**Product: robot arm for palletizing filled sacks**

**Who needs it and why**
- Builders of bagging lines fit it behind their filling machines. It replaces two people lifting fertilizer sacks all shift.
- It comes with a sack gripper. Some customers will fit their own.

**What it must do**
- Carry 130 kg at the tool flange, gripper included.
- Handle sacks of 25 to 40 kg, 650 to 800 mm long, 350 to 370 mm wide and 100 to 145 mm thick.
- Stack 450 sacks an hour, with pallet and conveyor a quarter turn apart.
- Fill a 1,200 x 1,000 mm pallet with its deck at 150 mm, to 2.0 m above the floor. Sacks lie lengthwise or crosswise.
- Pick up 1,000 to 2,000 mm from its turning axis, at 800 mm height.
- Serve stations spread over 270 degrees.

**Where it works**
- Indoors, in corrosive fertilizer dust, two shifts a day.
- 20,000 hours before a main bearing or drive part is changed.
- 3.5 m of headroom. Nothing may stand out more than 800 mm behind the turning axis, seen from the pallet being filled.
- At most 1,100 kg, moved by a truck with 120 x 45 mm forks.

**What it must fit**
- Tool flange ISO 9409-1-125-6-M10.
- Pick-up conveyor: 50 mm rollers at 78 mm pitch.
- 380 V three-phase, 4 kW mean draw; air at 6 bar. The control cabinet stands apart.

**Safety**
- ISO 10218-1.
- Loss of power or air must drop neither arm nor sack.

**Volume and making**
- 120 a year.
- We are a general machinery works with sheet metal, welding, machining, painting and assembly. Regular suppliers cover castings, forgings, mouldings, extrusions, gears, heat treatment, grinding and large-part machining.

**Design reasoning**

**1. Loads and working space**

The flange load weighs 130 x 9.81 = 1,275 N. I size the arm for 2.2 m reach, where this load tips the waist with 2.8 kN m; the arm's own weight brings that to about 5 kN m (estimate). The gripper is sized for 900 N, 2.3 times a 40 kg sack.

With the pallet's long side across the arm and its centre at 1,450 mm, sack centres lie 1,125 to about 1,800 mm from the waist axis.

**2. Layout: a pantograph on two slides**

- A gantry with a plain vertical ram needs about 1.9 m for the top sack, 0.4 m for the gripper and 1.75 m for the raised ram. That is 4 m, over the headroom.
- A column with a radial ram needs 1 m of radial travel. Drawn in, the ram would stand out about 1 m behind the axis, past the 800 mm limit.
- An arm with a motor at each joint holds 130 x 9.81 x 2.0 = 2.55 kN m at its shoulder before its own weight. That asks for a large reducer and probably a balancer.

I choose a pantograph. One foot moves horizontally and the other vertically, and each motion reaches the wrist as a straight line. The motors of both slides stay in the turret. The price is that slide play is magnified and the lift screw is always loaded.

**3. Ratios of six and five**

The booms measure 1,100 and 1,320 mm between end pins. The forearm has 230 mm behind the elbow and 1,150 mm ahead. The wrist therefore moves six times the reach slide's travel and five times the lift slide's. Travels of 217 and 400 mm give 1,302 and 2,000 mm at the wrist.

**4. Lift**

The payload pushes the rear foot up with 5 x 1.275 = 6.4 kN; with the arm's weight I estimate up to 13 kN. A 15 N m servo through a 2:1 belt and a 10 mm lead gives 15 x 2 x 2π / 0.01 x 0.9 = 17 kN rated.

The 50 mm screw is rated 95 kN and its thrust bearing 72 kN. At a mean of 8 kN the bearing lasts (72/8)³ = 729 million turns. At 40 turns a sack and 450 sacks an hour, that is 40,000 hours.

**5. Reach**

At 120 degrees a second and 2.2 m, the payload pulls outward with 130 x 2.09² x 2.2 = 1.25 kN, or 7.5 kN at the slide. The drive gives 7.2 kN rated and 16 kN peak, so fast swings use peak force. The 32 mm screw is so short that its far end needs no bearing.

**6. Waist**

A crossed roller ring takes the tipping moment: 2 x 5 / 0.296 = 34 kN against 281 kN static. A hollow 75:1 reducer behind a 2:1 belt gives 9.55 x 2 x 75 x 0.8 = 1,146 N m rated and 2,900 N m peak. With about 930 kg m² at full reach (estimate), it accelerates at 3.1 rad/s².

**7. Booms, forearm and pivots**

Turning pushes the load sideways with 130 x 3.1 x 2.2 = 0.9 kN, which twists the booms. Closed boxes of 5 mm S235 resist this; the front one is 184 x 132 mm in its middle. The rear one has open legs below, to pass the lift screw. The forearm box is 120 mm wide and about 167 mm deep beside the elbow hub. There the payload bends it with 1.39 kN m, about 11 MPa, so stiffness governs.

The five main pivots run on paired 30210 taper rollers behind lip seals. Caps clamp each bearing stack through sliding sleeves, so fork width does not set the preload.

**8. Level hand**

Two rods and a triangle at the elbow copy the turret's attitude to the wrist, so no motor is needed for it. Each rod has a fine and a coarse thread; one turn changes its length by 1 mm. The wrist needs one servo and a 70:1 reducer, giving 2.4 x 70 x 0.9 = 151 N m.

The wrist bracket is sand-cast in A356. One casting combines pin bosses, reducer seat and the levelling rod's boss, and 120 a year justify a pattern but no die.

**9. Taking a sack off rollers**

Suction is doubtful on dusty woven sacks. Two jaws with eight 12 mm fingers each enter the 28 mm roller gaps with 8 mm at either side. A press plate holds sacks 86 to 161 mm thick.

With sack and press force at the fingertips, a jaw needs (450 + 377) x 0.1 = 83 N m. Its cylinder gives 1,178 x 0.097 = 114 N m.

**10. Stopping and losing power**

- Every motor has a brake. The lift screw has its own 32 N m brake in case the belt fails; 13 kN asks for 13,000 x 0.01 / 2π = 21 N m.
- Gripper valves are detented, and check valves trap the air that shuts the jaws.
- Limit switches act 1 mm past each slide's travel, with buffers behind them.

**11. Cables and hoses**

Cables and one air hose rise through a 52 mm bore on the waist axis and twist over about 0.95 m. A conduit follows the levelling rods. The last loop, from mast to gripper, unplugs at both ends.

**Making**

- Plate parts: laser- or flame-cut, folded where needed, welded. This suits 120 a year without dies.
- Pedestal, turret, carriage, booms and forearm: machined after welding by a supplier with a large boring mill, so that weld distortion does not reach the seats.
- Pins, hubs, sleeves and caps: turned.
- Hood: 2 mm DC01, folded and welded.
- Bought: servos, reducers, ring, screws, rails, belts, bearings, seals, cylinders, valves and connectors.

**Assembly and service**

1. Screw reducer and ring to the turret, grind the waist shim to the measured gap, add the seat and set the turret on the pedestal.
2. Fit the waist drive, reach slide and lift slide.
3. Hang front boom, rear boom and forearm with their hubs already filled, then fit the lift motor and its belt.
4. Add wrist, levelling rods and gripper; level the flange.
5. Lay the cables, then fit the hood and its rear cover.

The rear cover hangs on hooks while it is unscrewed. The main pivots have grease nipples.

**Check against the brief**

- **130 kg:** to be load-tested. Slide drives, waist and forearm carry it by the sums above; rails, booms, rods and wrist have still to be worked out, before that test.
- **450 sacks an hour:** to be tested. I estimate about 6.5 s a cycle against 8 s.
- **Pallet:** met. On the lowest layers the reach is 1,100 to 1,900 mm, for sack centres at 1,125 to 1,800 mm, and the fingers come down to 121 mm, below the deck.
- **2.0 m stack:** met. Beside sacks already laid, the fingers must open above them, at 2,030 mm; they reach 2,133 mm. The sack then drops by more than its own thickness.
- **Pick-up:** met, 900 to 2,202 mm at that height.
- **270 degrees:** met, 330.
- **Sack sizes:** met; the side guards are 411 mm apart for sacks up to 370 mm wide, the press covers 100 to 145 mm, and the gripper's ends are open for the length.
- **Lengthwise or crosswise:** met. Wrist travel is 330 degrees, but 280 on the top layers; 180 is enough, as the gripper works either way round.
- **Headroom:** met, about 3.1 m over the cable loop.
- **Room behind:** met, about 690 mm, at the forearm's tail.
- **Mass:** met by estimate, 855 kg; to be weighed.
- **Forks:** met, the pockets are 132 x 52 mm inside.
- **Flange:** met, with bolt circle, threads, 80 mm recess and the standard's 160 mm rim; with one of 150 mm, tools could centre only in the recess. Two dowels stand out by 8 mm. Each has an M6 thread in its end, by which it is pulled out for a customer's own gripper that has no holes for them.
- **Roller gaps:** met, 8 mm at either side of a finger.
- **4 kW mean:** to be tested. Lifting at full load and speed takes 13 x 0.25 = 3.3 kW.
- **20,000 hours:** met by calculation for the thrust bearing, which is sealed; for the lift screw the sum holds only once the hood keeps the dust out. The lives of the other bearings, rails, reducers, belts and the reach screw have to be calculated from their mean loads, then tested.
- **Dust:** missed. The main pivots are sealed, nuts have wipers, and the bearings in rods and jaws are 6205-2RS, as open ones would let the dust in. But the hood has an open slot and the ball screws have no covers. The hood needs a flexible cover round the arm in its slot and filters in its vents, as the lift screw leaves no room for folded bellows. The cover's cut and folds have to be worked out, for a slot 250 mm wide in front and a boom's foot of 238 mm, which leave 6 mm at either side; so has the filters' area, from the heat of the three motors. Then it must be tested whether the cover moves freely, and how hot the motors get once the hood is shut. Corrosion is open too: outside the hood the mast, plug plate and trunnion lugs are only blackened, and the rod studs, elbow collar and jaw spacers are bare steel. All need zinc or paint where they lie open.
- **Power or air loss, ISO 10218-1:** to be tested and assessed.

Still open:

- Only software keeps the arm out of three corners of its range. It must be shown to be safety-rated, or stops must be added.
- The waist buffer takes 30 degrees a second, not a full-speed runaway; a zone switch and safe speed monitoring must slow it first, and their rating under ISO 10218-1 has to be proved.
- If the lift belt fails, the slide may move 50 mm before its brake holds, which is 250 mm at the wrist. The robot therefore works behind a fence, which our instructions demand, and the control cabinet unlocks its gate only once the screw brake is set. How far the arm drops at teaching speed, with someone inside, has to be measured.
- The side guards leave a 350 mm sack 61 mm of play, so it may sit 30 mm off centre. The buyer has to say whether his stacks allow that.

To the buyer: the model that follows doesn't yet contain the hood's flexible cover and filters, nor the coating of the blackened and bare parts outside it. They hold up release, and so do the points listed as still open, among them the arm's drop at teaching speed until it is measured.

design.py (build123d, millimetres) builds the pieces and their assembly, and ends with product, the parts list, where each made piece names the folder of its shop programs. Its other words: bodies: what moves as one, the first standing still; joins: how the copies of a body hold; joints: a tree, each at 0 in the pose drawn; stops: copies that meet at the end of a range; loops: pins that close a linkage; couples: gears, screws, belts and cables; order: each copy with the way it comes from, and how far; show: about six seconds of the product at work; stands: false if it is held, hung or bolted down; mounted: what a wall, door or bench holds; carries: the load of its use; yearly: how many are made in a year; spec: the ratings, loads, sizes and flows of such a product; drives: what moves each axis; tools: tool points with their payload; unit: two parts of one bought reducer or screw; harnesses: wires and cables with their ends, holds and runs, cut to length. Part 1 of 6:

FILE: design.py
"""Four-axis sack palletizer: a pantograph on two ball-screw slides, with a clamshell finger gripper."""
import math
from collections import namedtuple

from build123d import *


def ring(circle, count, start=0):
    """Points evenly spaced on a bolt circle."""
    return [step((0, 0), circle / 2, start + 360 * k / count) for k in range(count)]


def grid(dx, dy, at=(0, 0)):
    """The four corners of a rectangle."""
    return [(at[0] + i * dx / 2, at[1] + j * dy / 2) for i, j in ((-1, -1), (1, -1), (1, 1), (-1, 1))]


def row(pitch, count, at=(0, 0)):
    """Points evenly spaced along x."""
    return [(at[0] + (k - (count - 1) / 2) * pitch, at[1]) for k in range(count)]


def step(p, length, angle):
    return p[0] + length * math.cos(math.radians(angle)), p[1] + length * math.sin(math.radians(angle))


def heading(p, q):
    return math.degrees(math.atan2(q[1] - p[1], q[0] - p[0]))


def shifted(p, by):
    return p[0] + by[0], p[1] + by[1]


# ---- Standard parts
PITCH = {3: 0.5, 4: 0.7, 5: 0.8, 6: 1, 8: 1.25, 10: 1.5, 12: 1.75, 16: 2, 20: 2.5}
TAP_DRILL = {3: 2.5, 4: 3.3, 5: 4.2, 6: 5, 8: 6.8, 10: 8.5, 12: 10.2, 16: 14, 20: 17.5}
CLEAR = {3: 3.4, 4: 4.5, 5: 5.5, 6: 6.6, 8: 9, 10: 11, 12: 13.5, 16: 17.5}
HEAD = {3: 5.5, 4: 7, 5: 8.5, 6: 10, 8: 13, 10: 16, 12: 18, 16: 24}
SOCKET = {3: 2.5, 4: 3, 5: 4, 6: 5, 8: 6, 10: 8, 12: 10, 16: 14}
KEY = {19: (6, 2.5), 20: (6, 2.5), 22: (6, 2.5), 25: (8, 3)}  # by shaft: key's width, and height above the shaft
LEAD_IN = 1  # chamfer on shaft ends, spigots and turned bores
MOUTH = 0.5  # chamfer on reamed and bored holes
EDGE_BREAK = 0.3  # on the open cut edges of pieces too large to tumble; ground by hand, 0.2 to 0.5
SLIP = 0.02  # off a shaft that is pushed through bearings and ears
PILOT_PLAY = 0.06  # off a centring spigot
SPOT_FACE = 1  # milled off rolled plate where a ring, a flange or a runner block sits
WELD_PLAY = 0.3  # on a cut hole that a hub or a tenon is welded into
Taper = namedtuple("Taper", "bore od width cone cup track angle")
MAIN_BEARING = Taper(50, 90, 21.75, 20, 17, 73.5, 16)  # 30210
WRIST_BEARING = Taper(30, 62, 17.25, 16, 14, 49.5, 14)  # 30206
Ball = namedtuple("Ball", "bore od width land")
SMALL_BEARING = Ball(25, 52, 15, 33.6)  # 6205
TRIANGLE_BEARING = Ball(40, 68, 15, 51)  # 6008
INTERFERENCE = 0.03  # off a seat that a ring, a bush or a dowel is pressed into
MAIN_SEAT, WRIST_SEAT, SMALL_SEAT, TRIANGLE_SEAT, BUSH_SEAT, DOWEL_SEAT = (round(d - INTERFERENCE, 2) for d in (MAIN_BEARING.od, WRIST_BEARING.od, SMALL_BEARING.od, TRIANGLE_BEARING.od, 18, 10))
Seal = namedtuple("Seal", "bore od width")
MAIN_SEAL, WRIST_SEAL = Seal(70, 90, 10), Seal(40, 62, 7)  # DIN 3760
SEAL_ROOM = 2  # between a seal and its bearing
Pad = namedtuple("Pad", "d height")
BUFFER, LIFT_BUFFER, BUFFER_STUD = Pad(50, 30), Pad(63, 50), 12  # a pair of either stops a loaded slide from full speed
BUFFER_GAP, OVERTRAVEL = 5, 3  # from the end of a travel to its buffers, and to the axis of its switch
PIPE_THREAD, PIPE_PITCH = 9.728, 0.907  # G1/8
SENSOR_D, SENSOR_L, SENSOR_GAP = 12, 70, 2  # inductive switch M12 x 1, its gap set by its nuts
SENSOR_HOLE, SENSOR_ADJUST = 12.5, 8  # in its slot each switch is set to trip 1 past the end of the travel
GRIP_H, GRIP_SPAN = 18, {"trunk": 76, "arm": 48}  # split cable grips: height, and distance of their screws
GRIP_PLATE_T, GRIP_HOLE = 6, 33  # a conduit grip's collar lines this hole
BUNDLE = {"trunk": 32, "arm": 28, "wrist": 20, "pair": 9.6, "lead": 4.6}

# ---- Pantograph; points are (y, z) in the arm's plane
BOOM, HEEL, TAIL, FOREARM = 1100, 220, 230, 1150  # between pins
LIFT_Y, REACH_Z = 140, 1445  # the lines that the two foot pins run on
AHEAD, AHEAD_RANGE = 291, (150, 367)  # the front foot ahead of the rear foot
BELOW, BELOW_RANGE = 147, (-160, 240)  # the rear foot below the front foot
REAR_CRANK, FRONT_CRANK = (108, 72), (-122, 128)  # the elbow triangle's two arms
REAR_FOOT, FRONT_FOOT = (LIFT_Y, REACH_Z - BELOW), (LIFT_Y - AHEAD, REACH_Z)
FEET = math.dist(REAR_FOOT, FRONT_FOOT)
BOOM_ANGLE = heading(REAR_FOOT, FRONT_FOOT) - math.degrees(math.acos((HEEL**2 + FEET**2 - TAIL**2) / (2 * HEEL * FEET)))
LINK_PIN, TAIL_PIN = step(REAR_FOOT, HEEL, BOOM_ANGLE), step(REAR_FOOT, BOOM + HEEL, BOOM_ANGLE)
ELBOW = step(FRONT_FOOT, BOOM, BOOM_ANGLE)
FOREARM_ANGLE = heading(TAIL_PIN, ELBOW)
WRIST = step(ELBOW, FOREARM, FOREARM_ANGLE)
PEDESTAL_TURN, HAND_TURN = -28, 50
WAIST_SWING = WRIST_SWING = 330
WRIST_MIDDLE = -25  # where the valve box faces forward, and the loop from the mast hangs free

# ---- Pedestal
PEDESTAL_H, PEDESTAL_W, PEDESTAL_WALL, PEDESTAL_BEND = 900, 570, 5, 6
FLOOR_W, FLOOR_T, FLOOR_WINDOW = 740, 20, 500
ANCHORS, ANCHOR_HOLE = grid(650, 650) + grid(380, 670), 22  # M20 floor anchors, clear of a truck's forks
POCKET, POCKET_WALL, POCKET_R, POCKET_L = (140, 60), 4, 8, 586  # a fork truck carries the whole robot by two tubes, its arm drawn in and turned along them
POCKETS = row(340, 2, (0, FLOOR_T + POCKET[1] / 2))
TOP_W, TOP_T, BAND_H = 580, 25, 35
EYE_BOLTS = ring(480, 4)  # M10, to lift the bare pedestal
SHELL_H = PEDESTAL_H - TOP_T - FLOOR_T
GUSSET_W, GUSSET_H, GUSSET_T, GUSSET_AT = 70, 580, 8, 265
PANEL, PANEL_T, PANEL_Z, HATCH = (340, 240), 4, 165, (290, 190)  # connector plate and its opening
PANEL_SCREWS = row(158, 3, (0, -108)) + row(158, 3, (0, 108))
DOOR, DOOR_T, DOOR_Z = (480, 745), 3, 465  # the service cover
DOOR_SCREWS = [(x, z) for x, _ in row(440, 2) for z, _ in row(245, 3, (107, 0))] + row(440, 2, (0, -352))
MANHOLE, MANHOLE_Z = (340, 250), (320, 690)  # behind it; a torque wrench reaches the waist's screws through the upper one
INLETS, INLET_CUT, INLET_SCREWS = row(150, 2, (0, -55)), (86, 35), (103, 32)  # size 16 B bulkhead housings
AIR_INLET, BATTERY_AT, BATTERY_SPAN = (0, -55), (0, 45), 96
CABLE_BAR_Z, CABLE_BAR_W, EARTH_AT, DECK_EARTH = 180, 90, (-90, -25), (205, -58)
LOCK_WASHER_T, EARTH_LUG_T = 0.7, 0.8  # the washer's teeth bite through the paint
STOP_R, STOP_ANGLE, STOP_BLOCK, STOP_FOOT = 255, 225, (100, 25, 52), (25, 12)  # waist stop, on the pedestal's diagonal; it is met 2 degrees past the range
STOP_BUFFER, STOP_TENON = (-17, 26), 84  # the tenon is welded through the top plate
STRIKER_D, STRIKER_L = 30, 66  # what the buffer can't take of a runaway bends this pin, at 7.5 kN m and before the arm yields; it is then renewed
STRIKER_BOSS, STRIKER_HEAD = (54, 28), (35, 5)
CAM_R, CAM_T, CAM_ARC = 210, 10, 130  # a rolled strip about the stop block marks the last 50 degrees at both ends of the range

# ---- Waist but for the neck's diameter
SEAT_D, SEAT_H, SEAT_SPIGOT, SEAT_SPIGOT_H, SEAT_BORE, SEAT_POCKET, SEAT_WEB, PILOT_H = 376, 44, 280, 10, 80, 200, 25, 4
SEAT_SCREWS = ring(330, 8, 22.5)
SLEW_D, SLEW_BORE, SLEW_H, SLEW_RACE = 380, 210, 40, 296  # RU 297; both rings are equally wide, and flush
SLEW_LANDS, SLEW_RELIEF = (272, 320), 1.5  # the inner ring's seat ends at the one diameter and the outer ring's at the other; beyond, each stands clear of the ring that turns past it
SLEW_INNER, SLEW_OUTER = ring(247, 16), ring(340, 16, 11.25)
SEAT_Z = PEDESTAL_H - SPOT_FACE
SLEW_Z = SEAT_Z + SEAT_H
TURRET_Z, TURRET_T = SLEW_Z + SLEW_H - PILOT_H, 25
DECK = TURRET_Z + TURRET_T
REDUCER_PILOT, REDUCER_FLANGE, REDUCER_OUT, REDUCER_IN, REDUCER_BORE = 200, 250, 170, 25, 66
WAIST_SHIM_T, WAIST_SHIM_RECESS = 3, 172
INPUT_OFFSET, INPUT_ANGLE, INPUT_BOSS = 100, 198, 48  # the input stands beside the cables, so that its belt comes off with them in place
INPUT_AT = step((0, 0), INPUT_OFFSET, INPUT_ANGLE)
SEAT_RECESS, FLANGE_RECESS = SEAT_D + 2, REDUCER_FLANGE + 2
REDUCER_SCREWS, REDUCER_OUT_SCREWS = ring(228, 6, 55), ring(130, 8, 22.5)
TUBE_D, TUBE_BORE, TUBE_L, TUBE_FLANGE, TUBE_FLANGE_T = 62, 52, 110, 96, 6
SEAT_PLATE_T, SEAT_POSTS = 6, row(160, 2, (0, 125))

# ---- Servo motors and belts
Servo = namedtuple("Servo", "frame spigot circle screw shaft shaft_l flange length plug mouth facing")
WAIST_SERVO = Servo(130, 110, 145, 8, 22, 58, 12, 270, 26, 215, 1)
LIFT_SERVO = Servo(130, 110, 145, 8, 22, 58, 12, 330, 26, 255, 1)
REACH_SERVO = Servo(130, 110, 145, 8, 22, 58, 12, 225, 26, 110, -1)
WRIST_SERVO = Servo(80, 70, 90, 6, 19, 35, 8, 165, 20, 90, -1)
BELT_PITCH, BELT_W, BELT_BACK, BELT_LAND = 8, 30, 1.554, 0.686  # HTD 8M
BELT_TOOTH = [(0.958, 3.166), (1.765, 2.614), (2.37, 1.558), (2.9, 0)]
SMALL_TEETH, LARGE_TEETH = 24, 48
BELT_TEETH = {"waist": 75, "reach": 75, "lift": 97}
SMALL_R, LARGE_R = (teeth * BELT_PITCH / math.tau for teeth in (SMALL_TEETH, LARGE_TEETH))
PULLEY_HUB, PULLEY_FACE, PULLEY_RIM = 12, 32, 1.5
PULLEY_L, PULLEY_MID = PULLEY_HUB + PULLEY_FACE + 2 * PULLEY_RIM, PULLEY_HUB + PULLEY_RIM + PULLEY_FACE / 2
END_WASHER_D, END_WASHER_T, END_THREAD, PULLEY_RECESS = 32, 6, 20, 12  # an M8 screw in the shaft's end draws each pulley against a shoulder
PULLEY_SEAT, SHOULDER_STEP, ROTOR_SHOULDER = PULLEY_L - PULLEY_RECESS - 1, 8, 5  # the shaft's length in a pulley; a shoulder's step in diameter, and its place from the motor's face
BELT_OFFSET = PULLEY_MID + 24  # from a belt's middle to its motor's face
MOTOR_PLATE, MOTOR_PLATE_T, MOTOR_SLOTS, MOTOR_ADJUST = (178, 130), 12, grid(152, 80), 8


def belt_span(teeth):
    """The distance between the pulleys that a belt of so many teeth needs."""
    span = teeth * BELT_PITCH / 3
    for _ in range(20):
        lean = math.asin((LARGE_R - SMALL_R) / span)
        span = (teeth * BELT_PITCH - SMALL_R * (math.pi - 2 * lean) - LARGE_R * (math.pi + 2 * lean)) / (2 * math.cos(lean))
    return span


SPAN = {axis: belt_span(teeth) for axis, teeth in BELT_TEETH.items()}

# ---- Slides
RAIL_W, RAIL_H, RAIL_PITCH, RAIL_SINK_D, RAIL_SINK, GUIDE_H = 28, 26, 80, 14, 12, 45  # size 30 profile rail
RAIL_CAP_H = 3.5
RAIL_SHOULDER = 5  # each rail is pressed against this milled edge
RUNNER_W, RUNNER_L, RUNNER_SCREWS, RUNNER_SINK, RUNNER_PORT = 60, 97.4, (40, 40), 8.3, (42, 37)
BallScrew = namedtuple("BallScrew", "d length journal support lock drive tail nut nut_l flange flange_t flat circle screw holes port")
REACH_SCREW = BallScrew(32, 335, 25, 42, 13, 20, 0, 50, 70, 80, 12, 62, 65, 8, 6, (6, 1))  # so short that its far end needs no bearing
LIFT_SCREW = BallScrew(50, 551, 40, 46, 14, 25, 70, 75, 90, 110, 16, 85, 93, 10, 8, (8, 1))
LEAD, NUT_ARC = 10, 90  # nut flanges DIN 69051-5: half of the holes lie on this arc at either side; from size 40 there are eight, and the grease port is M8 x 1
NUT_PLAY = 0.5  # a nut centres itself: its screws are tightened with it run up to the fixed bearing
SUPPORT_D, SUPPORT_FLANGE, SUPPORT_FLANGE_T, SUPPORT_SCREWS, SUPPORT_RECESS = 85, 110, 12, (84, 84), 148
THRUST_D, THRUST_SCREWS = 115, ring(94, 12, 15)  # the lift screw's bearing, ZKLF 40115
TURRET_HALF, TURRET_FRONT, TURRET_REAR = 290, -284, 360
REACH_RAIL_X, REACH_RAIL_Y, REACH_RAIL_Z, REACH_RAIL_L = 141, -134, 1300, 452
BED_W, BED_IN, BED_T, WALL_T, CROSS_T = 45, 25, 20, 15, 20  # BED_IN: from the rail's middle to the bed's inner edge
WALL_IN, WALL_TOP = REACH_RAIL_X - WALL_T / 2, REACH_RAIL_Z - BED_T
ARCH, WALL_FOOT = (-228, 28, 1228), 74  # the side wall's opening, by which the reducer goes in: front, rear, top
REACH_SCREW_Z = 1270
REACH_MOTOR_Z = REACH_SCREW_Z - SPAN["reach"]
WALL_CROWN = [(106, WALL_TOP - REACH_SCREW_Z), (62, 66)]  # the front wall's gable, which carries the belt guard
BELT_GUARD_L, BELT_GUARD_T, BELT_GUARD_SIDE = 96, 2, 68
FRONT_BUFFERS, REAR_BUFFERS, REACH_SENSOR_Z = row(164, 2, (0, -10)), row(102, 2, (0, -13)), 1254
REACH_PLATE, REACH_PLATE_T, REACH_PLATE_Y = (344, 200), 24, -18
REACH_RUNNERS = grid(2 * REACH_RAIL_X, 102, (0, REACH_PLATE_Y))
REACH_PLATE_Z = REACH_RAIL_Z + GUIDE_H
NUT_BLOCK_W, NUT_BLOCK_T, NUT_BLOCK_Y, NUT_BLOCK_DROP, NUT_RECESS = 216, 32, 11, 38, (84, 19)
NUT_BLOCK_STEP = (54, 3)  # from here outward its front is stepped back for the buffers
NUT_BLOCK_SCREWS = row(36, 6, (0, NUT_BLOCK_Y))
NUT_BLOCK_FRONT, NUT_BLOCK_REAR = LIFT_Y - AHEAD_RANGE[1] + NUT_BLOCK_Y - NUT_BLOCK_T / 2 + NUT_BLOCK_STEP[1], LIFT_Y - AHEAD_RANGE[0] + NUT_BLOCK_Y + NUT_BLOCK_T / 2  # at the ends of travel
REACH_SENSORS = [(NUT_BLOCK_FRONT - OVERTRAVEL, REACH_SENSOR_Z), (NUT_BLOCK_REAR + OVERTRAVEL, REACH_SENSOR_Z)]
REAR_BUFFER_GAP = 2  # the rear pair stands closer, and stops the slide before the link's hub reaches the lift screw
TAIL_PLATE_Y, TAIL_PLATE_T = NUT_BLOCK_REAR + REAR_BUFFER_GAP + BUFFER.height, 30
BLOCK_T, BLOCK_L, BLOCK_R, BLOCK_FOOT, BLOCK_SPAN = 40, 156, 42, 45, 126
BLOCK_H = REACH_Z - REACH_PLATE_Z - REACH_PLATE_T
POST_SCREWS, TAB_SCREWS = row(70, 2, (0, -55)), row(26, 2, (REAR_CRANK[0], -55))
TAB_T, TAB_W, TAB_LEG, TAB_ANGLE, TAB_REACH = GRIP_PLATE_T, 66, 28, 63, 45  # carries the conduit on the reach carriage
ARM_GRIP = (-10, 1175)  # where the conduit leaves the turret's frame
LIFT_RAIL_X, LIFT_RAIL_Y, LIFT_RAIL_Z, LIFT_RAIL_L = 220, 312, 1435, 744  # they end so high above the turret plate that the boring mill's spindle reaches their seats
COLUMN_W, COLUMN_T, COLUMN_H = 80, 25, 806
CHEEK_T, CHEEK_H, CHEEK_TOE, CHEEK_DIP = 10, 772, 45, (122, 197, 1240)  # the cheeks run forward beside the slewing ring; the dip clears the lift motor's plugs: front, rear, bottom
WALL_TIE, WALL_TIE_T = (0, 88), 10  # ties each side wall to its cheek, under the rail bed: front, rear
WALL_TIE_Z = WALL_TOP - WALL_TIE_T
RUN_OUT, RUN_OUT_DEPTH = 66, 1  # a column is relieved for the cutter at its foot, and between two screws behind the tie
COLUMN_IN = TURRET_HALF - CHEEK_T - COLUMN_W
LIFT_PLATE_T, LIFT_PLATE_Y, LIFT_PLATE_HALF = 40, LIFT_RAIL_Y - GUIDE_H + SPOT_FACE, 254
LIFT_PAD_X = 186  # from here outward the plate is faced for the runner blocks
LIFT_WING, LIFT_BAND, LIFT_CREST = (-121, 173), (-100, 50), (-48, 35)  # the carriage's height at the rails, beside them and at the screw, from the pin
LIFT_DOG = (6, 40)  # on the carriage's edge, for the switches
LIFT_RUNNERS = grid(2 * LIFT_RAIL_X, 196, (0, 26))
LUG_T, LUG_X = 20, 45
NUT_SHELF_T, NUT_SHELF_TOP, NUT_SHELF_BACK, NUT_SEAT_W, NUT_SEAT_T = 50, LIFT_CREST[1], 53, 116, 24
LIFT_BUFFERS = row(304, 2)  # beside the screw; they meet the nut shelf from below and from above
LIFT_SCREW_AT, LIFT_MOTOR_Z, SHELF_T, WEB_T, STOP_LUG_T, BRAKE_PLATE_T = (0, LIFT_RAIL_Y), 1083, 25, 20, 40, 20
SHELF_Z = REACH_Z - BELOW_RANGE[1] + NUT_SHELF_TOP - NUT_SHELF_T - BUFFER_GAP - LIFT_BUFFER.height - SHELF_T
STOP_LUG_Z = REACH_Z - BELOW_RANGE[0] + NUT_SHELF_TOP + BUFFER_GAP + LIFT_BUFFER.height
LIFT_THREAD_Z = LIFT_MOTOR_Z - BELT_OFFSET + PULLEY_MID + LIFT_SCREW.lock + LIFT_SCREW.support
BRAKE_PLATE_Z = LIFT_THREAD_Z + LIFT_SCREW.length
SPINE_W, SPINE_T, SPINE_BACK = 100, 25, 86  # behind the screw, from its shelf to the brake plate
SPINE_SCREWS, SPINE_DOWELS = (row(pitch, 2, (0, SPINE_BACK - SPINE_T / 2)) for pitch in (30, 76))
CROSS_TIE, CROSS_TIE_T, CROSS_TIE_Z = (576, 70), 15, 1480  # joins the spine to both cheeks
BELT_NOTCH = 66  # its radius; the lift belt drops out through the turret plate once the motor is lifted
BRAKE_D, BRAKE_H, BRAKE_SCREWS = 148, 55, ring(132, 3, 30)
BRAKE_CAP_T, ENCODER_D, ENCODER_H, ENCODER_BORE, ENCODER_STUD, ENCODER_SCREWS, LEAD_ANGLE = 3, 38, 16, 24, 10, ring(48, 2, 150), 60  # both leads leave rearward, between the rear boom's legs
LIFT_SENSORS = [(LIFT_PLATE_Y - LIFT_PLATE_T / 2, REACH_Z - below + sign * (LIFT_DOG[1] / 2 + OVERTRAVEL)) for below, sign in zip(BELOW_RANGE, (1, -1))]
WAIST_SENSORS, ZONE_SENSOR = [(240, -48), (240, 48)], (CAM_R, 0)  # beside the striker; two see the stop block, and one the cam
WAIST_MOTOR_Z, LIFT_MOTOR_Y = 1111, 160
WAIST_MOTOR_AT = step(INPUT_AT, SPAN["waist"], INPUT_ANGLE)
LIFT_MOTOR_AT = (-math.sqrt(SPAN["lift"] ** 2 - (LIFT_SCREW_AT[1] - LIFT_MOTOR_Y) ** 2), LIFT_MOTOR_Y)
WAIST_POSTS = [shifted(WAIST_MOTOR_AT, (y, x)) for x, y in MOTOR_SLOTS]
LIFT_BELT_ANGLE = heading(LIFT_MOTOR_AT, LIFT_SCREW_AT)
LIFT_SLOTS, LIFT_POST_D, POST_SPIGOT = [(-75, -36), (100, 5), (-75, 45)], 22, (12, 10)
JACK_GAP = 2  # between the lift motor's plate and the far cheek, through which a screw draws it and tightens the belt
LIFT_POSTS = [shifted(LIFT_MOTOR_AT, p) for p in LIFT_SLOTS]
SEAT_PLATE_Z = WAIST_MOTOR_Z - MOTOR_PLATE_T
BOARD, BOARD_T, BOARD_AT, BOARD_SCREWS, BOARD_Z = (184, 50), 1.6, (212, -175), (176, 42), 15
SOCKETS, SOCKET_Y = [*row(20, 6, (28, 0)), (-68, 0), (-42, 0)], -12  # J1 to J6 for the limit switches, J7 for the cabinet, J8 for the zone switch
BOX, BOX_WALL, BOX_SCREWS, LID_T, LID_SCREWS, GLAND_Z = (200, 80, 76), 3, row(120, 2), 4, grid(186, 66), 60
DECK_CLIPS = [(78, 295), (180, 110)]
SPINE_CLIPS = [(SPINE_BACK - 18, z) for z in (-400, -100)]  # on its near edge, from its top
CHEEK_CLIPS, CHEEK_WINDOW = [(225, 1500), (215, 1280), (70, 1085), (70, 1115)], (250, 1100)

# ---- Pivots
FORK, EAR_T, EAR_R, EAR_L, HUB_GAP = 160, 25, 55, 210, 3  # FORK: between the ears
EAR_OUT = FORK / 2 + EAR_T
EAR_ROOT, EAR_BEVEL = 114, 11  # the root is bevelled from both faces and welded through, its toes ground; the weld that fills the groove is undrawn
FORK_WEB, FORK_WEB_T = (32, 90), 15  # a web braces both ears on the bulkhead: its height under the forearm, and at the ears
HUB_D, HUB_L, HUB_BORE = 110, FORK - 2 * HUB_GAP, 80
HUB_WAIST_D, HUB_WAIST_W = 98, (20, 44)  # its widths at the floor and at the rim; the link's hub clears the lift screw by it when the rear buffers are squeezed
BEARING_DEPTH = MAIN_BEARING.width + SEAL_ROOM + MAIN_SEAL.width
FORK_PLAY = 1  # between each ear and the stack of rings and bearings
STACK = FORK - 2 * FORK_PLAY
SEAL_RING_L = SEAL_ROOM + MAIN_SEAL.width + HUB_GAP - FORK_PLAY
SLEEVE_L = STACK - 2 * (SEAL_RING_L + MAIN_BEARING.cone)  # sleeves and shims are faced to the measured hub, which sets the preload; drawn at their mean length
EAR_BORE, SLEEVE_OUT = 60, EAR_OUT - SPOT_FACE  # a sleeve slides in each ear, so that the caps clamp the stack whatever the fork's width
CAP_D, CAP_T, CAP_SPIGOT, CAP_NECK, CAP_SCREWS = 80, 8, 3, 2.5, ring(24, 4, 45)
LOCATING_D, LOCATING_SCREWS = 90, ring(76, 4)  # one cap of each pivot is screwed to its ear, and centres the hub in the fork
FOOT_EAR_T, CAGE_ROOM = 39, 3
FOOT_OUT = FORK / 2 + FOOT_EAR_T
BLOCK_OUT = FOOT_OUT + HUB_GAP - FORK_PLAY + BLOCK_T
SHIM_L = FOOT_EAR_T + HUB_GAP - SEAL_RING_L - MAIN_BEARING.cone

# ---- Booms and forearm; a boom's rows are (distance from its foot pin, half width)
SKIN, SKIN_BEND, BULKHEAD_T = 5, 6, 15
FRONT_DEPTH, FRONT_ROWS = 132, [(135, FOOT_OUT), (235, FOOT_OUT), (312, 92), (705, 92), (750, EAR_OUT), (BOOM - EAR_L - BULKHEAD_T, EAR_OUT)]
REAR_DEPTH, REAR_ROWS = 120, [(655, EAR_OUT), (735, 86), (1010, 86), (1055, EAR_OUT), (BOOM + HEEL - EAR_L - BULKHEAD_T, EAR_OUT)]
LINK_W, LINK_T = 42, 20
LINK_WAIST, LINK_WAIST_R = 24, 170  # it clears the front boom's bulkhead when the rear buffers are squeezed
FOREARM_W, TAIL_R, NOSE_R, CROWN = 120, 66, 54, (190, -120)  # CROWN: from the elbow, along the forearm and down
FOREARM_PLUG, FOREARM_PLUG_HOLE, FOREARM_PLUG_D = (965, 28), 30, 38
WRIST_HUB_D, WRIST_HUB_L, WRIST_HUB_BORE = 80, 134, 55
WRIST_CONE = WRIST_HUB_L / 2 - WRIST_SEAL.width - SEAL_ROOM
WRIST_DEPTH = WRIST_BEARING.width + SEAL_ROOM + WRIST_SEAL.width

# ---- Levelling rods
STUD_PILOT, STUD_COLLAR, STUD_SCREW_L = 3, 12, 50
STUD_BOLT_HEAD = (24, 10)  # ISO 4017, at the lower rod's foot: so low that the front boom and the rear foot's cap screws pass it
ROD_X, ROD_D, ROD_WALL = BLOCK_OUT - STUD_COLLAR - SMALL_BEARING.width / 2, 28, 4
EYE_T, EYE_R, EYE_L, FOOT_EYE_L, LONG_EYE_L = 34, 34, 70, 80, 145
ROD_THREAD, FINE_PITCH = 20, 1.5  # fine at one end and coarse at the other: one turn of the tube alters the rod's length by 1 mm
ROD_NECK, ROD_SCREWED, ROD_PLUG, ROD_NUT_T = 22, 22, 30, 10  # a threaded end's length between tube and eye, in the eye, and in the tube
ROD_THREAD_L, EYE_THREAD_L = 41, 28
CIRCLIP_D, CIRCLIP_T, CIRCLIP_GROOVE = 55, 2, 2.15  # DIN 472, bore 52
CRANK_T, TRIANGLE_HUB_D, TRIANGLE_HUB_BORE = 20, 90, 60
CRANK_OUT = BLOCK_OUT + CRANK_T
TRIANGLE_WINDOW, COLLAR_L = [(-74, 101), (-50, 60), (0, 81)], 7
TRIANGLE_HUB_L = CRANK_OUT - SLEEVE_OUT - COLLAR_L
RETAINER_D, RETAINER_BORE, RETAINER_T, RETAINER_SCREWS = 114, 62, 4, ring(102, 6)
CLAMP_SPAN, CLAMP_HALF, CLAMP_GAP = 48, (88, 22, 19), 1
LOWER_CLAMPS, UPPER_CLAMPS, LOWER_CLAMP_TURN = (385, 860), (310, 890), 37

# ---- Wrist; heights from the bracket's underside
WRIST_OFFSET, WRIST_PIN_Z, BRACKET_R, BRACKET_WALL = 140, 52, 90, 14
BRACKET_ROD_WALL = 20  # the cheek that the levelling rod bends is thicker, inward
PIN_BOSS_BLEND, ROD_BOSS_BLEND = 2.5, 7
BRACKET_PEAK, BRACKET_BROW, BRACKET_DRAFT = 212, 105, 1.5
BRACKET_FLOOR, BRACKET_RECESS = (28, 46), 148
BRACKET_DRAINS, DRAIN_D = row(122, 2, (0, 70)), 6.5
BRACKET_BOSS, WRIST_CAP_D, WRIST_PIN_L = 93, 50, 168
WRIST_FLANGE_D, WRIST_FLANGE_SCREWS = 68, ring(56, 4, 45)  # the far cap is screwed to the bracket
BRACKET_ROD = shifted((WRIST_OFFSET, WRIST_PIN_Z), FRONT_CRANK)
BRACKET_ROD_X = 2 * ROD_X - BLOCK_OUT
BRACKET_CLIP = (BRACKET_R - BRACKET_WALL / 2, BRACKET_ROD[0])
GEAR_D, GEAR_FLANGE, GEAR_FLANGE_T, GEAR_TOP, GEAR_SCREWS, GEAR_OUT_SCREWS = 116, 145, 8, 112, ring(133, 8, 22.5), ring(58, 6)
TOOL_D, TOOL_T, TOOL_HUB, TOOL_H, TOOL_PILOT = 160, 14, 90, 43, 36
TOOL_SCREWS, TOOL_DOWELS, TOOL_RECESS = ring(125, 6), ring(125, 2, 90), 80  # rim, holes and recess of ISO 9409-1-125-6-M10
MAST_RING_D, MAST_RING_T, MAST_RING_SCREWS = 176, 20, ring(164, 4, 45)
MAST_ANGLE = -62  # the way that the mast lies from the tool axis
MAST_AT, MAST_D, MAST_L, MAST_THREAD = step((0, 0), 108, MAST_ANGLE), 16, 400, 32
PLUG_PLATE_Z, PLUG_PLATE_T, PLUG_PLATE_R, PLUG_HOLES = 174, 10, 20, [(26, -14), (26, 14)]  # on the mast: the gripper's cable and hose are plugged in here

# ---- Gripper; x along the bars, heights from the tool plate's face
BRIDGE_T, BRIDGE_W, BRIDGE_HALF, BRIDGE_FOOT, BRIDGE_BEND = 8, 150, 138, 190, 10
FRAME, FRAME_T, FRAME_TOP = (380, 370), 15, -103
FRAME_Z = FRAME_TOP - FRAME_T
BRIDGE_SCREWS = grid(352, 100)
DOWEL_D, DOWEL_FLOAT = 10, 2  # one dowel locates the bridge; the other only clocks it, in a slot that points at the first
JAW_Y, JAW_Z, JAW_SHAFT_L = 150, -155, 330
JAW_BLOCK, JAW_BLOCK_X, JAW_BLOCK_SPAN = (70, 25), 118, 54
ARM_X, ARM_T, ARM_HUB, ARM_LIP, CROSS_PIN = 148, 15, 50, 10, 6
LEVER, LEVER_OFFSET = (40, 97), 8  # the rod's pin from the shaft, jaws shut
JAW_CYLINDERS = {"far": 10, "near": 92}  # where the cylinder of each jaw lies
LEVER_X = {"far": JAW_CYLINDERS["far"] + LEVER_OFFSET, "near": -JAW_CYLINDERS["near"] + LEVER_OFFSET}
JAW_STROKE, TRUNNION_Y, TRUNNION_D, CYLINDER_D, CYLINDER_L = 80, -95, 16, 66, 180
CYLINDER_Z = JAW_Z + LEVER[1]
TRUNNION_LUG, TRUNNION_SPAN = (38, 12), 24
BAR, BAR_Y, BAR_TOP = (580, 35, 25), 225, -324
FINGERS, FINGER_D, FINGER_DROP, FINGER_L, FINGER_BEND, FINGER_UP = row(78, 8), 12, 98, 175, 25, 16
FINGER_THREAD, FINGER_TIP = 19, 1.5  # the thread ends just inside the bar's top, so that the plain rod takes the bending
FINGER_COLLAR, BRAZE_PLAY = (18, 11), 0.1  # across its flats, and its height
GUARD_H, GUARD_T, GUARD_SCREWS = 74, 2, row(156, 4)
PRESS_BODY, PRESS_STROKE, PRESS_OUT, PRESS_SCREWS, PRESS_FOOT = (120, 54, 119), 75, 31, grid(104, 30), 12  # grips sacks 86 to 161 thick
PRESS_PLATE, PRESS_T = (400, 200), 4
PRESS_Z = FRAME_Z - PRESS_BODY[2] - PRESS_OUT - 2 - PRESS_FOOT
VALVE_BOX, VALVE_BASE, VALVE_AT = (88, 75, 96), 36, (-95, -180)
VALVE_SCREWS, HOSE_WINDOW = row(40, 2, (10, 8)), (-80, -50)
VALVE_INLETS, VALVE_INLET_TURN = [(10, -22), (-12, -22)], -100  # cable and air come in on top, from the mast
VALVE_PORTS = dict(zip(("far jaw shut", "press up", "near jaw open", "far jaw open", "press down", "near jaw shut"), row(24, 3, (0, 27)) + row(24, 3, (0, 12))))  # two for each valve
REED_SOCKETS = dict(zip(("far shut", "press up", "near shut"), row(18, 3, (11, 52))))

# ---- Hood; corners are (x, y, z) on the near side
HOOD_T, HOOD_BEND, HOOD_SEAM, COVER_GAP, HOOD_RELIEF = 2, 2, 0.04, 1, 2
HOOD_Z, HOOD_IN, HOOD_OUT, HOOD_LIP = TURRET_Z - HOOD_T, 295, 360, 23
RIDGE = [(HOOD_IN, y, z) for y, z in ((-287, HOOD_Z), (-367, 1090), (-367, 1390), (29, 1830), (339, 1830), (415, 1608), (415, 1090), (365, HOOD_Z))]
FLANK = [(HOOD_OUT, y, z) for y, z in ((-301, 1162), (-301, 1335), (77, 1755), (253, 1755), (329, 1533), (329, 1162))]
SLOT_FRONT, SLOT_REAR, SLOT_STEP = 250, 384, 185  # widths, and where the slot widens, up the slope
VENT, VENT_AT, VENT_PITCH, VENT_COUNT = (95, 8), (-65, 1095), (120, 26), (2, 5)
HOOD_SCREWS = [(x, y) for x in (-280, 280) for y in (-230, -120, 30, 180, 330)]
CHIN_SCREWS, COVER_SCREWS = row(400, 2, (0, -273)), row(320, 2, (0, 351))
HOOD_POSTS = row(2 * COLUMN_IN + COLUMN_W, 2, (0, LIFT_RAIL_Y + COLUMN_T / 2))
TIE_SCREWS, HOOK_X, HOOK_T, HOOK_H = row(510, 2), 215, 6, 20  # the rear cover hangs on two hooks while it is unscrewed
HANDLES, HANDLE_SPAN = row(360, 2, (0, 1320)), 120


# ======== Sketches and features that the pieces share
LOW, HIGH = (Align.CENTER, Align.CENTER, Align.MIN), (Align.CENTER, Align.CENTER, Align.MAX)
UP, DOWN, NEAR, FAR, BACK, FRONT = (0, 0, 1), (0, 0, -1), (1, 0, 0), (-1, 0, 0), (0, 1, 0), (0, -1, 0)
FLIP = Rot(180, 0, 0)


def spot(origin, z=UP, x=NEAR):
    """A place with these z and x directions."""
    return Plane(origin=origin, x_dir=x, z_dir=z).location


def lift(z):
    return Pos(0, 0, z)


def outline(corners, plane=Plane.XY):
    """A sketch through corners (x, y), or (x, y, radius) where they are rounded."""
    points = [c[:2] for c in corners]
    if sum(p[0] * q[1] - q[0] * p[1] for p, q in zip(points, points[1:] + points[:1])) < 0:
        points.reverse()
    with BuildSketch(plane) as shape:
        Polygon(*points, align=None)
        for x, y, radius in (c for c in corners if len(c) == 3):
            fillet(shape.vertices().sort_by_distance((x, y, 0))[0], radius)
    return shape.sketch


def oblong(length, width, radius=0, at=(0, 0)):
    return outline([(*p, radius) if radius else p for p in grid(length, width, at)])


def mirrored(half):
    """A whole outline from its half at +x."""
    return half + [(-c[0], *c[1:]) for c in reversed(half)]


def tangent(a, b):
    """The direction, from their centres, in which a string that runs anticlockwise touches circles a and b (x, y, radius)."""
    return heading(a, b) - math.degrees(math.acos((a[2] - b[2]) / math.dist(a[:2], b[:2])))


def hull(circles, plane=Plane.XY):
    """A sketch like a string round circles (x, y, radius), listed anticlockwise."""
    with BuildSketch(plane) as shape:
        with BuildLine():
            for a, b, c in zip(circles[-1:] + circles, circles, circles[1:] + circles):
                come, go = tangent(a, b), tangent(b, c)
                Line(step(a, a[2], come), step(b, b[2], come))
                ThreePointArc(*(step(b, b[2], come + (go - come) % 360 * part) for part in (0, 0.5, 1)))
        make_face()
    return shape.sketch


def strip(path, t, radius, plane=Plane.XY):
    """The section of a bent strip: path is one of its faces, the metal lies to the left, radius is inside the bends."""
    ways = [heading(p, q) for p, q in zip(path, path[1:])]
    right, left = [path[0]], [step(path[0], t, ways[0] + 90)]
    for p, come, go in zip(path[1:], ways, ways[1:]):
        turn = (go - come + 180) % 360 - 180
        right.append((*p, radius + t * (turn > 0)))
        left.append((*step(p, t / math.cos(math.radians(turn / 2)), come + turn / 2 + 90), radius + t * (turn < 0)))
    return outline(right + [path[-1], step(path[-1], t, ways[-1] + 90)] + left[::-1], plane)


def turned(profile, mode=Mode.ADD):
    """Revolves corners (diameter, z), or (diameter, z, chamfer), about z."""
    points, corners = [(c[0] / 2, c[1]) for c in profile], []
    for before, p, after, c in zip(points[-1:] + points, points, points[1:] + points, profile):
        corners += [step(p, c[2], heading(p, q)) for q in (before, after)] if len(c) == 3 else [p]
    revolve(outline(corners, Plane.XZ), Axis.Z, mode=mode)


def bush(od, bore, length, edge=0.5):
    turned([(bore, 0, edge), (od, 0, edge), (od, length, edge), (bore, length, edge)])


def on_face(face, points):
    """Places on a face, which is a height or a place whose z points out of the metal."""
    return [(face if isinstance(face, Location) else lift(face)) * Pos(x, y) for x, y in points]


def holes(face, points, d, depth):
    with Locations(*on_face(face, points)):
        Cylinder(d / 2, depth, align=HIGH, mode=Mode.SUBTRACT)


def slots(face, points, d, travel, depth, angle=0):
    """Slots in which a screw or a switch can be shifted by so much."""
    with BuildSketch(*on_face(face, points)) as shape:
        SlotCenterToCenter(travel, d, rotation=angle)
    extrude(shape.sketch, -depth, mode=Mode.SUBTRACT)


def bored(face, points, d, depth):
    """Seats with a lead-in."""
    holes(face, points, d, depth)
    with Locations(*on_face(face, points)):
        Cone(d / 2, d / 2 + MOUTH, MOUTH, align=HIGH, mode=Mode.SUBTRACT)


def blind(face, points, d, depth):
    """Holes that end in the drill's point."""
    holes(face, points, d, depth)
    with Locations(*[place * lift(-depth) for place in on_face(face, points)]):
        Cone(0, d / 2, d / 2 / math.tan(math.radians(59)), align=HIGH, mode=Mode.SUBTRACT)


def tapped(face, points, size, depth):
    """Blind threads, drilled three pitches deeper."""
    blind(face, points, TAP_DRILL[size], depth + 3 * PITCH[size])
    holes(face, points, size, depth)


def sunk(face, points, size, depth, sink=None):
    """Counterbored holes for socket head screws."""
    holes(face, points, CLEAR[size], depth)
    holes(face, points, HEAD[size] + 2, sink or size + 1)


def break_edges(piece):
    """Along the outline and the windows, on both faces of a plate or both ends of a tube."""
    faces = piece.faces().sort_by(Axis.Z)
    chamfer([edge for face in (faces[0], faces[-1]) for edge in face.edges() if not edge.is_closed], EDGE_BREAK)


def dressed(blank, t, square=lambda edge: False):
    """A bent piece with its cut edges broken on both sides, but for the reliefs and those that are drawn square."""
    with BuildPart() as sheet:
        add(blank)
        flats = sheet.faces().filter_by(GeomType.PLANE).filter_by(lambda face: face.area > t * face.outer_wire().length)
        bends = sheet.faces().filter_by(GeomType.CYLINDER).edges().filter_by(GeomType.LINE)
        chamfer([edge for edge in flats.edges() if edge.length > 3 * t and not (edge.is_closed or edge in bends or square(edge))], EDGE_BREAK)
    return sheet.part


def hexagon(across, z, height, mode=Mode.ADD):
    with BuildSketch(Plane.XY.offset(z)) as shape:
        RegularPolygon(across / 2, 6, major_radius=False)
    extrude(shape.sketch, height, mode=mode)


def key(shaft, z0, z1, mode=Mode.ADD):
    """A parallel key toward +x, or its way in a hub; DIN 6885, the key h9 and the way D10."""
    width, height = KEY[shaft]
    play = 0.04 * (mode == Mode.SUBTRACT)
    with Locations((shaft / 2, 0, z0)):
        Box(2 * height + 10 * play, width + play, z1 - z0, align=LOW, mode=mode)


CENTRE = [(0, 0)]


# ======== Pedestal
def make_floor_plate():
    with BuildPart() as plate:
        extrude(oblong(FLOOR_W, FLOOR_W, 30), FLOOR_T)
        extrude(oblong(FLOOR_WINDOW, FLOOR_WINDOW, 50), FLOOR_T, mode=Mode.SUBTRACT)
        holes(FLOOR_T, ANCHORS, ANCHOR_HOLE, FLOOR_T)
        break_edges(plate)
    return plate.part


def make_fork_pocket():
    with BuildPart() as tube:
        extrude(oblong(*POCKET, POCKET_R), POCKET_L / 2, both=True)
        extrude(oblong(*(size - 2 * POCKET_WALL for size in POCKET), POCKET_R - POCKET_WALL), POCKET_L / 2, both=True, mode=Mode.SUBTRACT)
        break_edges(tube)
    return tube.part


def half_shell(door):
    """door: the side, +1 or -1, that has half of the openings behind the service cover."""
    half = PEDESTAL_W / 2
    face = spot((door * half, 0, -FLOOR_T), (door, 0, 0), (0, door, 0))
    with BuildPart() as shell:
        extrude(strip([(half, 0), (half, half), (-half, half), (-half, 0)], PEDESTAL_WALL, PEDESTAL_BEND), SHELL_H)
        for z in MANHOLE_Z:
            extrude(face * oblong(*MANHOLE, 40, (0, z)), -PEDESTAL_WALL, mode=Mode.SUBTRACT)
        for pocket in POCKETS:
            extrude(face * oblong(POCKET[0] + WELD_PLAY, 2 * POCKET[1], POCKET_R, (pocket[0], FLOOR_T)), -PEDESTAL_W, mode=Mode.SUBTRACT)
        holes(face * Pos(0, DOOR_Z), DOOR_SCREWS, 6, PEDESTAL_WALL)
    return shell.part


def make_pedestal_shell():
    return half_shell(-1)


def make_hatch_shell():
    face = spot((0, PEDESTAL_W / 2, PANEL_Z - FLOOR_T), BACK, FAR)
    with BuildPart() as shell:
        add(half_shell(1))
        extrude(face * oblong(*HATCH, 15), -PEDESTAL_WALL, mode=Mode.SUBTRACT)
        holes(face, PANEL_SCREWS, 6, PEDESTAL_WALL)
    return shell.part


def make_service_cover():
    with BuildPart() as cover:
        extrude(oblong(*DOOR, 8), DOOR_T)
        break_edges(cover)
        holes(DOOR_T, DOOR_SCREWS, 7, DOOR_T)
    return cover.part


def make_gusset():
    with BuildPart() as gusset:
        extrude(outline([(0, 12), (12, 0), (GUSSET_W, 0), (8, GUSSET_H), (0, GUSSET_H)]), GUSSET_T)
        break_edges(gusset)
    return gusset.part


def make_top_band():
    with BuildPart() as band:
        extrude(oblong(TOP_W - PEDESTAL_WALL, BAND_H), PEDESTAL_WALL)
        break_edges(band)
    return band.part


STOP_PLACE = Rot(0, 0, STOP_ANGLE) * Pos(STOP_R - STOP_BUFFER[0], 0)


def make_top_plate():
    with BuildPart() as plate:
        extrude(oblong(TOP_W, TOP_W, 3), TOP_T)
        break_edges(plate)
        holes(TOP_T, CENTRE, SEAT_RECESS, SPOT_FACE)
        bored(TOP_T - SPOT_FACE, CENTRE, SEAT_SPIGOT, TOP_T)
        holes(TOP_T, SEAT_SCREWS, CLEAR[16], TOP_T)
        holes(TOP_T, EYE_BOLTS, 10, TOP_T)
        extrude(STOP_PLACE * oblong(STOP_TENON + WELD_PLAY, STOP_BLOCK[1] + WELD_PLAY), TOP_T, mode=Mode.SUBTRACT)
    return plate.part


def make_cable_bar():
    with BuildPart() as bar:
        extrude(oblong(PEDESTAL_W - 2 * PEDESTAL_WALL, CABLE_BAR_W), GRIP_PLATE_T)
        holes(GRIP_PLATE_T, CENTRE, TUBE_BORE, GRIP_PLATE_T)
        holes(FLIP, row(GRIP_SPAN["trunk"], 2) + [EARTH_AT], 6, GRIP_PLATE_T)
    return bar.part


def make_connector_plate():
    with BuildPart() as plate:
        extrude(oblong(*PANEL, 8), PANEL_T)
        break_edges(plate)
        for at in INLETS:
            extrude(oblong(*INLET_CUT, 3, at), PANEL_T, mode=Mode.SUBTRACT)
            holes(PANEL_T, grid(*INLET_SCREWS, at), 4, PANEL_T)
        holes(PANEL_T, PANEL_SCREWS, CLEAR[6], PANEL_T)
        holes(PANEL_T, [AIR_INLET, BATTERY_AT], 16.5, PANEL_T)
        holes(PANEL_T, row(BATTERY_SPAN, 2, BATTERY_AT), 4, PANEL_T)
    return plate.part


def make_zone_cam():
    """About the waist's axis, from x onward; it is as high as the stop block."""
    with BuildPart() as cam:
        revolve(outline(grid(CAM_T, STOP_BLOCK[2], (CAM_R, STOP_BLOCK[2] / 2)), Plane.XZ), Axis.Z, CAM_ARC)
    return cam.part


def make_stop_block():
    (length, t, height), (foot, foot_h), tenon = STOP_BLOCK, STOP_FOOT, STOP_TENON / 2
    with BuildPart() as block:
        extrude(outline([(-length / 2, 0), (-tenon, 0), (-tenon, -TOP_T), (tenon, -TOP_T), (tenon, 0), (length / 2 + foot, 0), (length / 2 + foot, foot_h, 2), (length / 2, foot_h, 2),
                         (length / 2, height, 2), (-length / 2, height, 2)]), t)
        holes(t, [STOP_BUFFER], 10, t)
    return block.part

# ======== Waist and turret
def make_turntable_seat():
    """It centres the slewing ring alone: the reducer's output has play in its recess, and is screwed down last, where it stands."""
    spigot, pilot, top = SEAT_SPIGOT - 3 * PILOT_PLAY, SLEW_BORE - PILOT_PLAY, SEAT_H + PILOT_H
    rim, floor = SEAT_H - SLEW_RELIEF, SEAT_H - WAIST_SHIM_T
    with BuildPart() as seat:
        turned([(SEAT_POCKET, -SEAT_SPIGOT_H, LEAD_IN), (spigot, -SEAT_SPIGOT_H, LEAD_IN), (spigot, 0), (SEAT_D, 0, LEAD_IN), (SEAT_D, rim, LEAD_IN), (SLEW_LANDS[0], rim), (SLEW_LANDS[0], SEAT_H), (pilot, SEAT_H),
                (pilot, top, LEAD_IN), (WAIST_SHIM_RECESS, top, LEAD_IN), (WAIST_SHIM_RECESS, floor), (SEAT_BORE, floor, LEAD_IN), (SEAT_BORE, SEAT_H - SEAT_WEB, 3), (SEAT_POCKET, SEAT_H - SEAT_WEB)])
        holes(SEAT_H, SLEW_INNER + REDUCER_OUT_SCREWS, CLEAR[12], SEAT_H + SEAT_SPIGOT_H)
        holes(SEAT_H, SEAT_SCREWS, 16, SEAT_H)
    return seat.part


def make_waist_shim():
    """Ground for each robot, to 0.01, to the gap that is measured under the reducer's output once ring and reducer are screwed to the turret; drawn at its mean thickness."""
    with BuildPart() as shim:
        Cylinder(REDUCER_OUT / 2, WAIST_SHIM_T, align=LOW)
        holes(WAIST_SHIM_T, CENTRE, SEAT_BORE, WAIST_SHIM_T)
        holes(WAIST_SHIM_T, REDUCER_OUT_SCREWS, CLEAR[12], WAIST_SHIM_T)
    return shim.part


def make_turret_plate():
    with BuildPart() as plate:
        extrude(outline(mirrored([(TURRET_HALF, TURRET_FRONT, 15), (TURRET_HALF, TURRET_REAR, 5), (BELT_NOTCH, TURRET_REAR, 5), (BELT_NOTCH, LIFT_RAIL_Y - BELT_NOTCH, 60)])), TURRET_T)
        bored(FLIP, CENTRE, SLEW_D, PILOT_H)
        holes(FLIP, CENTRE, SLEW_LANDS[1], PILOT_H + SLEW_RELIEF)
        holes(TURRET_T, CENTRE, FLANGE_RECESS, SPOT_FACE)
        bored(TURRET_T - SPOT_FACE, CENTRE, REDUCER_PILOT, TURRET_T)
        holes(TURRET_T, SLEW_OUTER, CLEAR[12], TURRET_T)
        holes(TURRET_T, REDUCER_SCREWS, 12, TURRET_T)
        holes(TURRET_T, WAIST_POSTS + SEAT_POSTS, 8, TURRET_T)
        holes(TURRET_T, [(STOP_R, 0)], STRIKER_D, TURRET_T)
        slots(TURRET_T, WAIST_SENSORS, SENSOR_HOLE, SENSOR_ADJUST, TURRET_T, 90)
        holes(TURRET_T, [ZONE_SENSOR], SENSOR_HOLE, TURRET_T)
        blind(TURRET_T, LIFT_POSTS, POST_SPIGOT[0] + WELD_PLAY, POST_SPIGOT[1] + 1)
        holes(TURRET_T, DECK_CLIPS + [DECK_EARTH] + [shifted(BOARD_AT, p[::-1]) for p in BOX_SCREWS], 6, TURRET_T)
        tapped(FLIP, [(x, -y) for x, y in HOOD_SCREWS + CHIN_SCREWS + COVER_SCREWS], 6, 13)
    return plate.part


def make_side_wall():
    """x is the turret's y, and y the height above the turret plate; so for the other upright plates."""
    front, rear, top = REACH_RAIL_Y - REACH_RAIL_L / 2, REACH_RAIL_Y + REACH_RAIL_L / 2, WALL_TOP - DECK
    with BuildPart() as wall:
        extrude(outline([(TURRET_FRONT, 0), (ARCH[0], 0), (ARCH[0], ARCH[2] - DECK, 50), (ARCH[1], ARCH[2] - DECK, 20), (ARCH[1], 0), (WALL_FOOT, 0), (WALL_FOOT, 85, 20), (rear, 105), (rear, top),
                         (front, top), (front, top - 30), (TURRET_FRONT, top - 150)]), WALL_T)
        slots(WALL_T, [shifted(p, (0, -DECK)) for p in REACH_SENSORS], SENSOR_HOLE, SENSOR_ADJUST, WALL_T)
    return wall.part


def make_wall_tie():
    """It closes the frame between the two slides, so that the feet's opposed forces don't bend the turret plate."""
    inner, outer, (front, rear) = WALL_IN + WALL_T, TURRET_HALF - CHEEK_T, WALL_TIE
    with BuildPart() as plate:
        extrude(outline([(inner, front), (outer, CHEEK_TOE + 6), (outer, rear), (inner, rear)]), WALL_TIE_T)
    return plate.part


def rail_holes(length):
    return row(RAIL_PITCH, int((length - 18) // RAIL_PITCH) + 1)


def rail_seat(start, length, inner, outer, t):
    """A bar along x, from y = inner to outer, with a shoulder beside the rail."""
    top = t + RAIL_SHOULDER
    extrude(outline([(inner, 0), (outer, 0), (outer, top), (RAIL_W / 2, top), (RAIL_W / 2, t), (inner, t)], Plane.YZ.offset(start)), length)


def make_rail_bed():
    with BuildPart() as bed:
        rail_seat(-REACH_RAIL_L / 2, REACH_RAIL_L, -BED_IN, BED_W - BED_IN, BED_T)
        holes(BED_T, rail_holes(REACH_RAIL_L), 8, BED_T)
    return bed.part


GABLE = heading(*reversed(WALL_CROWN))
BELT_GUARD_SCREWS = [lift(13) * Rot(0, turn, 0) * Pos(*WALL_CROWN[1]) * Rot(0, 0, GABLE) * spot((30, 0, 0), BACK) for turn in (0, 180)]


def make_belt_guard():
    """A roof over the reach belt, which lies right under the hood's slot."""
    with BuildPart() as guard:
        extrude(strip(mirrored([step(WALL_CROWN[1], BELT_GUARD_SIDE, GABLE), WALL_CROWN[1]])[::-1], BELT_GUARD_T, BELT_GUARD_T), BELT_GUARD_L)
        for seat in BELT_GUARD_SCREWS:
            holes(seat * FLIP, CENTRE, CLEAR[5], BELT_GUARD_T)
    return guard.part


def make_front_wall():
    """About the reach screw's axis; the motor goes through its window."""
    foot, shoulder, motor = DECK - REACH_SCREW_Z, WALL_TOP - REACH_SCREW_Z, -SPAN["reach"]
    with BuildPart() as wall:
        extrude(outline(mirrored([(WALL_IN, foot), (WALL_IN, shoulder), WALL_CROWN[0], (*WALL_CROWN[1], 10)])), CROSS_T)
        extrude(outline(mirrored([(66.5, motor - 71, 4), (66.5, motor + 71, 4), (34, motor + 71, 4), (34, motor + 98, 4)])), CROSS_T, mode=Mode.SUBTRACT)
        holes(CROSS_T, CENTRE, SUPPORT_RECESS, SPOT_FACE)
        bored(CROSS_T - SPOT_FACE, CENTRE, SUPPORT_D, CROSS_T)
        holes(CROSS_T, grid(*SUPPORT_SCREWS) + FRONT_BUFFERS, 10, CROSS_T)
        holes(CROSS_T, [shifted(p, (0, motor)) for p in MOTOR_SLOTS], 8, CROSS_T)
        for seat in BELT_GUARD_SCREWS:
            tapped(seat, CENTRE, 5, 10)
    return wall.part


def make_tail_plate():
    """The reach slide's rear stop; its tongue stands between the rear boom's legs, which clear its shoulders when the lift buffers are squeezed."""
    tongue, shoulder = FORK / 2 - 4, -84
    with BuildPart() as plate:
        extrude(outline(mirrored([(WALL_IN, -158), (WALL_IN, shoulder), (tongue, shoulder, 4), (tongue, 45, 20)])), TAIL_PLATE_T)
        holes(TAIL_PLATE_T, CENTRE, REACH_SCREW.nut + 6, TAIL_PLATE_T)
        holes(TAIL_PLATE_T, REAR_BUFFERS, 10, TAIL_PLATE_T)
    return plate.part


RUN_OUTS = [(DECK - LIFT_RAIL_Z, -LIFT_RAIL_L / 2), tuple(x for x, _ in row(RUN_OUT, 2, (WALL_TIE_Z + WALL_TIE_T / 2 - LIFT_RAIL_Z, 0)))]  # from and to, above the rail's middle


def column(hand):
    """x runs along the rail from its middle, upward if hand is 1 and downward if it is -1; y runs from the rail outward."""
    with BuildPart() as bar:
        rail_seat(hand * (DECK - LIFT_RAIL_Z), hand * COLUMN_H, COLUMN_IN - LIFT_RAIL_X, COLUMN_IN + COLUMN_W - LIFT_RAIL_X, COLUMN_T)
        for low, high in RUN_OUTS:
            extrude(lift(COLUMN_T - RUN_OUT_DEPTH) * oblong(high - low, 2 * COLUMN_W, at=(hand * (low + high) / 2, 0)), COLUMN_T, mode=Mode.SUBTRACT)
        holes(COLUMN_T, rail_holes(LIFT_RAIL_L), 8, COLUMN_T)
    return bar.part


def make_column():
    return column(-1)


def make_far_column():
    return column(1)


JACK_AT = (LIFT_MOTOR_Y, LIFT_MOTOR_Z - MOTOR_PLATE_T / 2)


def make_cheek():
    back, tie, top, (dip_front, dip_rear, dip) = LIFT_RAIL_Y + SPINE_BACK, CROSS_TIE_Z - DECK, WALL_TOP + 8 - DECK, CHEEK_DIP
    face = Pos(0, -DECK, CHEEK_T)
    with BuildPart() as cheek:
        extrude(outline([(CHEEK_TOE, 0), (TURRET_REAR - 10, 0), (TURRET_REAR - 10, tie - 150, 50), (back, tie - CROSS_TIE[1] / 2), (back, tie + CROSS_TIE[1] / 2), (LIFT_RAIL_Y + COLUMN_T + 12, CHEEK_H),
                         (230, CHEEK_H, 15), (dip_rear, dip - DECK, 30), (dip_front, dip - DECK, 30), (WALL_TIE[1] + 17, top, 8), (CHEEK_TOE, top, 6)]), CHEEK_T)
        holes(face, [CHEEK_WINDOW], 80, CHEEK_T)
        slots(face, LIFT_SENSORS, SENSOR_HOLE, SENSOR_ADJUST, CHEEK_T, 90)
        slots(face, [JACK_AT], CLEAR[8], MOTOR_ADJUST, CHEEK_T)
        holes(face, CHEEK_CLIPS, 6, CHEEK_T)
    return cheek.part


def make_grip_plate():
    with BuildPart() as plate:
        extrude(outline([(-24, -34, 8), (70, -34), (70, 34), (-24, 34, 8)]), GRIP_PLATE_T)
        holes(GRIP_PLATE_T, CENTRE, GRIP_HOLE, GRIP_PLATE_T)
        holes(GRIP_PLATE_T, ring(GRIP_SPAN["arm"], 2, 90), 6, GRIP_PLATE_T)
    return plate.part


STRIKER_LOCK = spot((STRIKER_BOSS[0] / 2, 0, 19), NEAR, UP)


def make_striker():
    d, (head, head_h), top = STRIKER_D - PILOT_PLAY, STRIKER_HEAD, TURRET_T + STRIKER_BOSS[1]
    with BuildPart() as striker:
        turned([(0, -STRIKER_L), (d, -STRIKER_L, 2), (d, top), (head, top), (head, top + head_h, LEAD_IN), (0, top + head_h)])
    return striker.part


def make_striker_boss():
    with BuildPart() as boss:
        bush(STRIKER_BOSS[0], STRIKER_D, STRIKER_BOSS[1], LEAD_IN)
        holes(STRIKER_LOCK, CENTRE, 6, STRIKER_D / 2)
    return boss.part


def make_waist_post():
    with BuildPart() as post:
        bush(18, CLEAR[8], SEAT_PLATE_Z - DECK)
    return post.part


def make_lift_post():
    (spigot, depth), length = POST_SPIGOT, LIFT_MOTOR_Z - MOTOR_PLATE_T - DECK
    with BuildPart() as post:
        turned([(0, -depth), (spigot, -depth, 0.5), (spigot, 0), (LIFT_POST_D, 0, 0.5), (LIFT_POST_D, length, 0.5), (0, length)])
        tapped(length, CENTRE, 8, 20)
    return post.part


def make_cover_hook():
    with BuildPart() as hook:
        extrude(outline([(-CROSS_TIE_T, 0), (14, 0, 3), (14, HOOK_H, 3), (6, HOOK_H, 2), (6, HOOK_H - 6), (-CROSS_TIE_T, HOOK_H - 6)]), HOOK_T)
    return hook.part
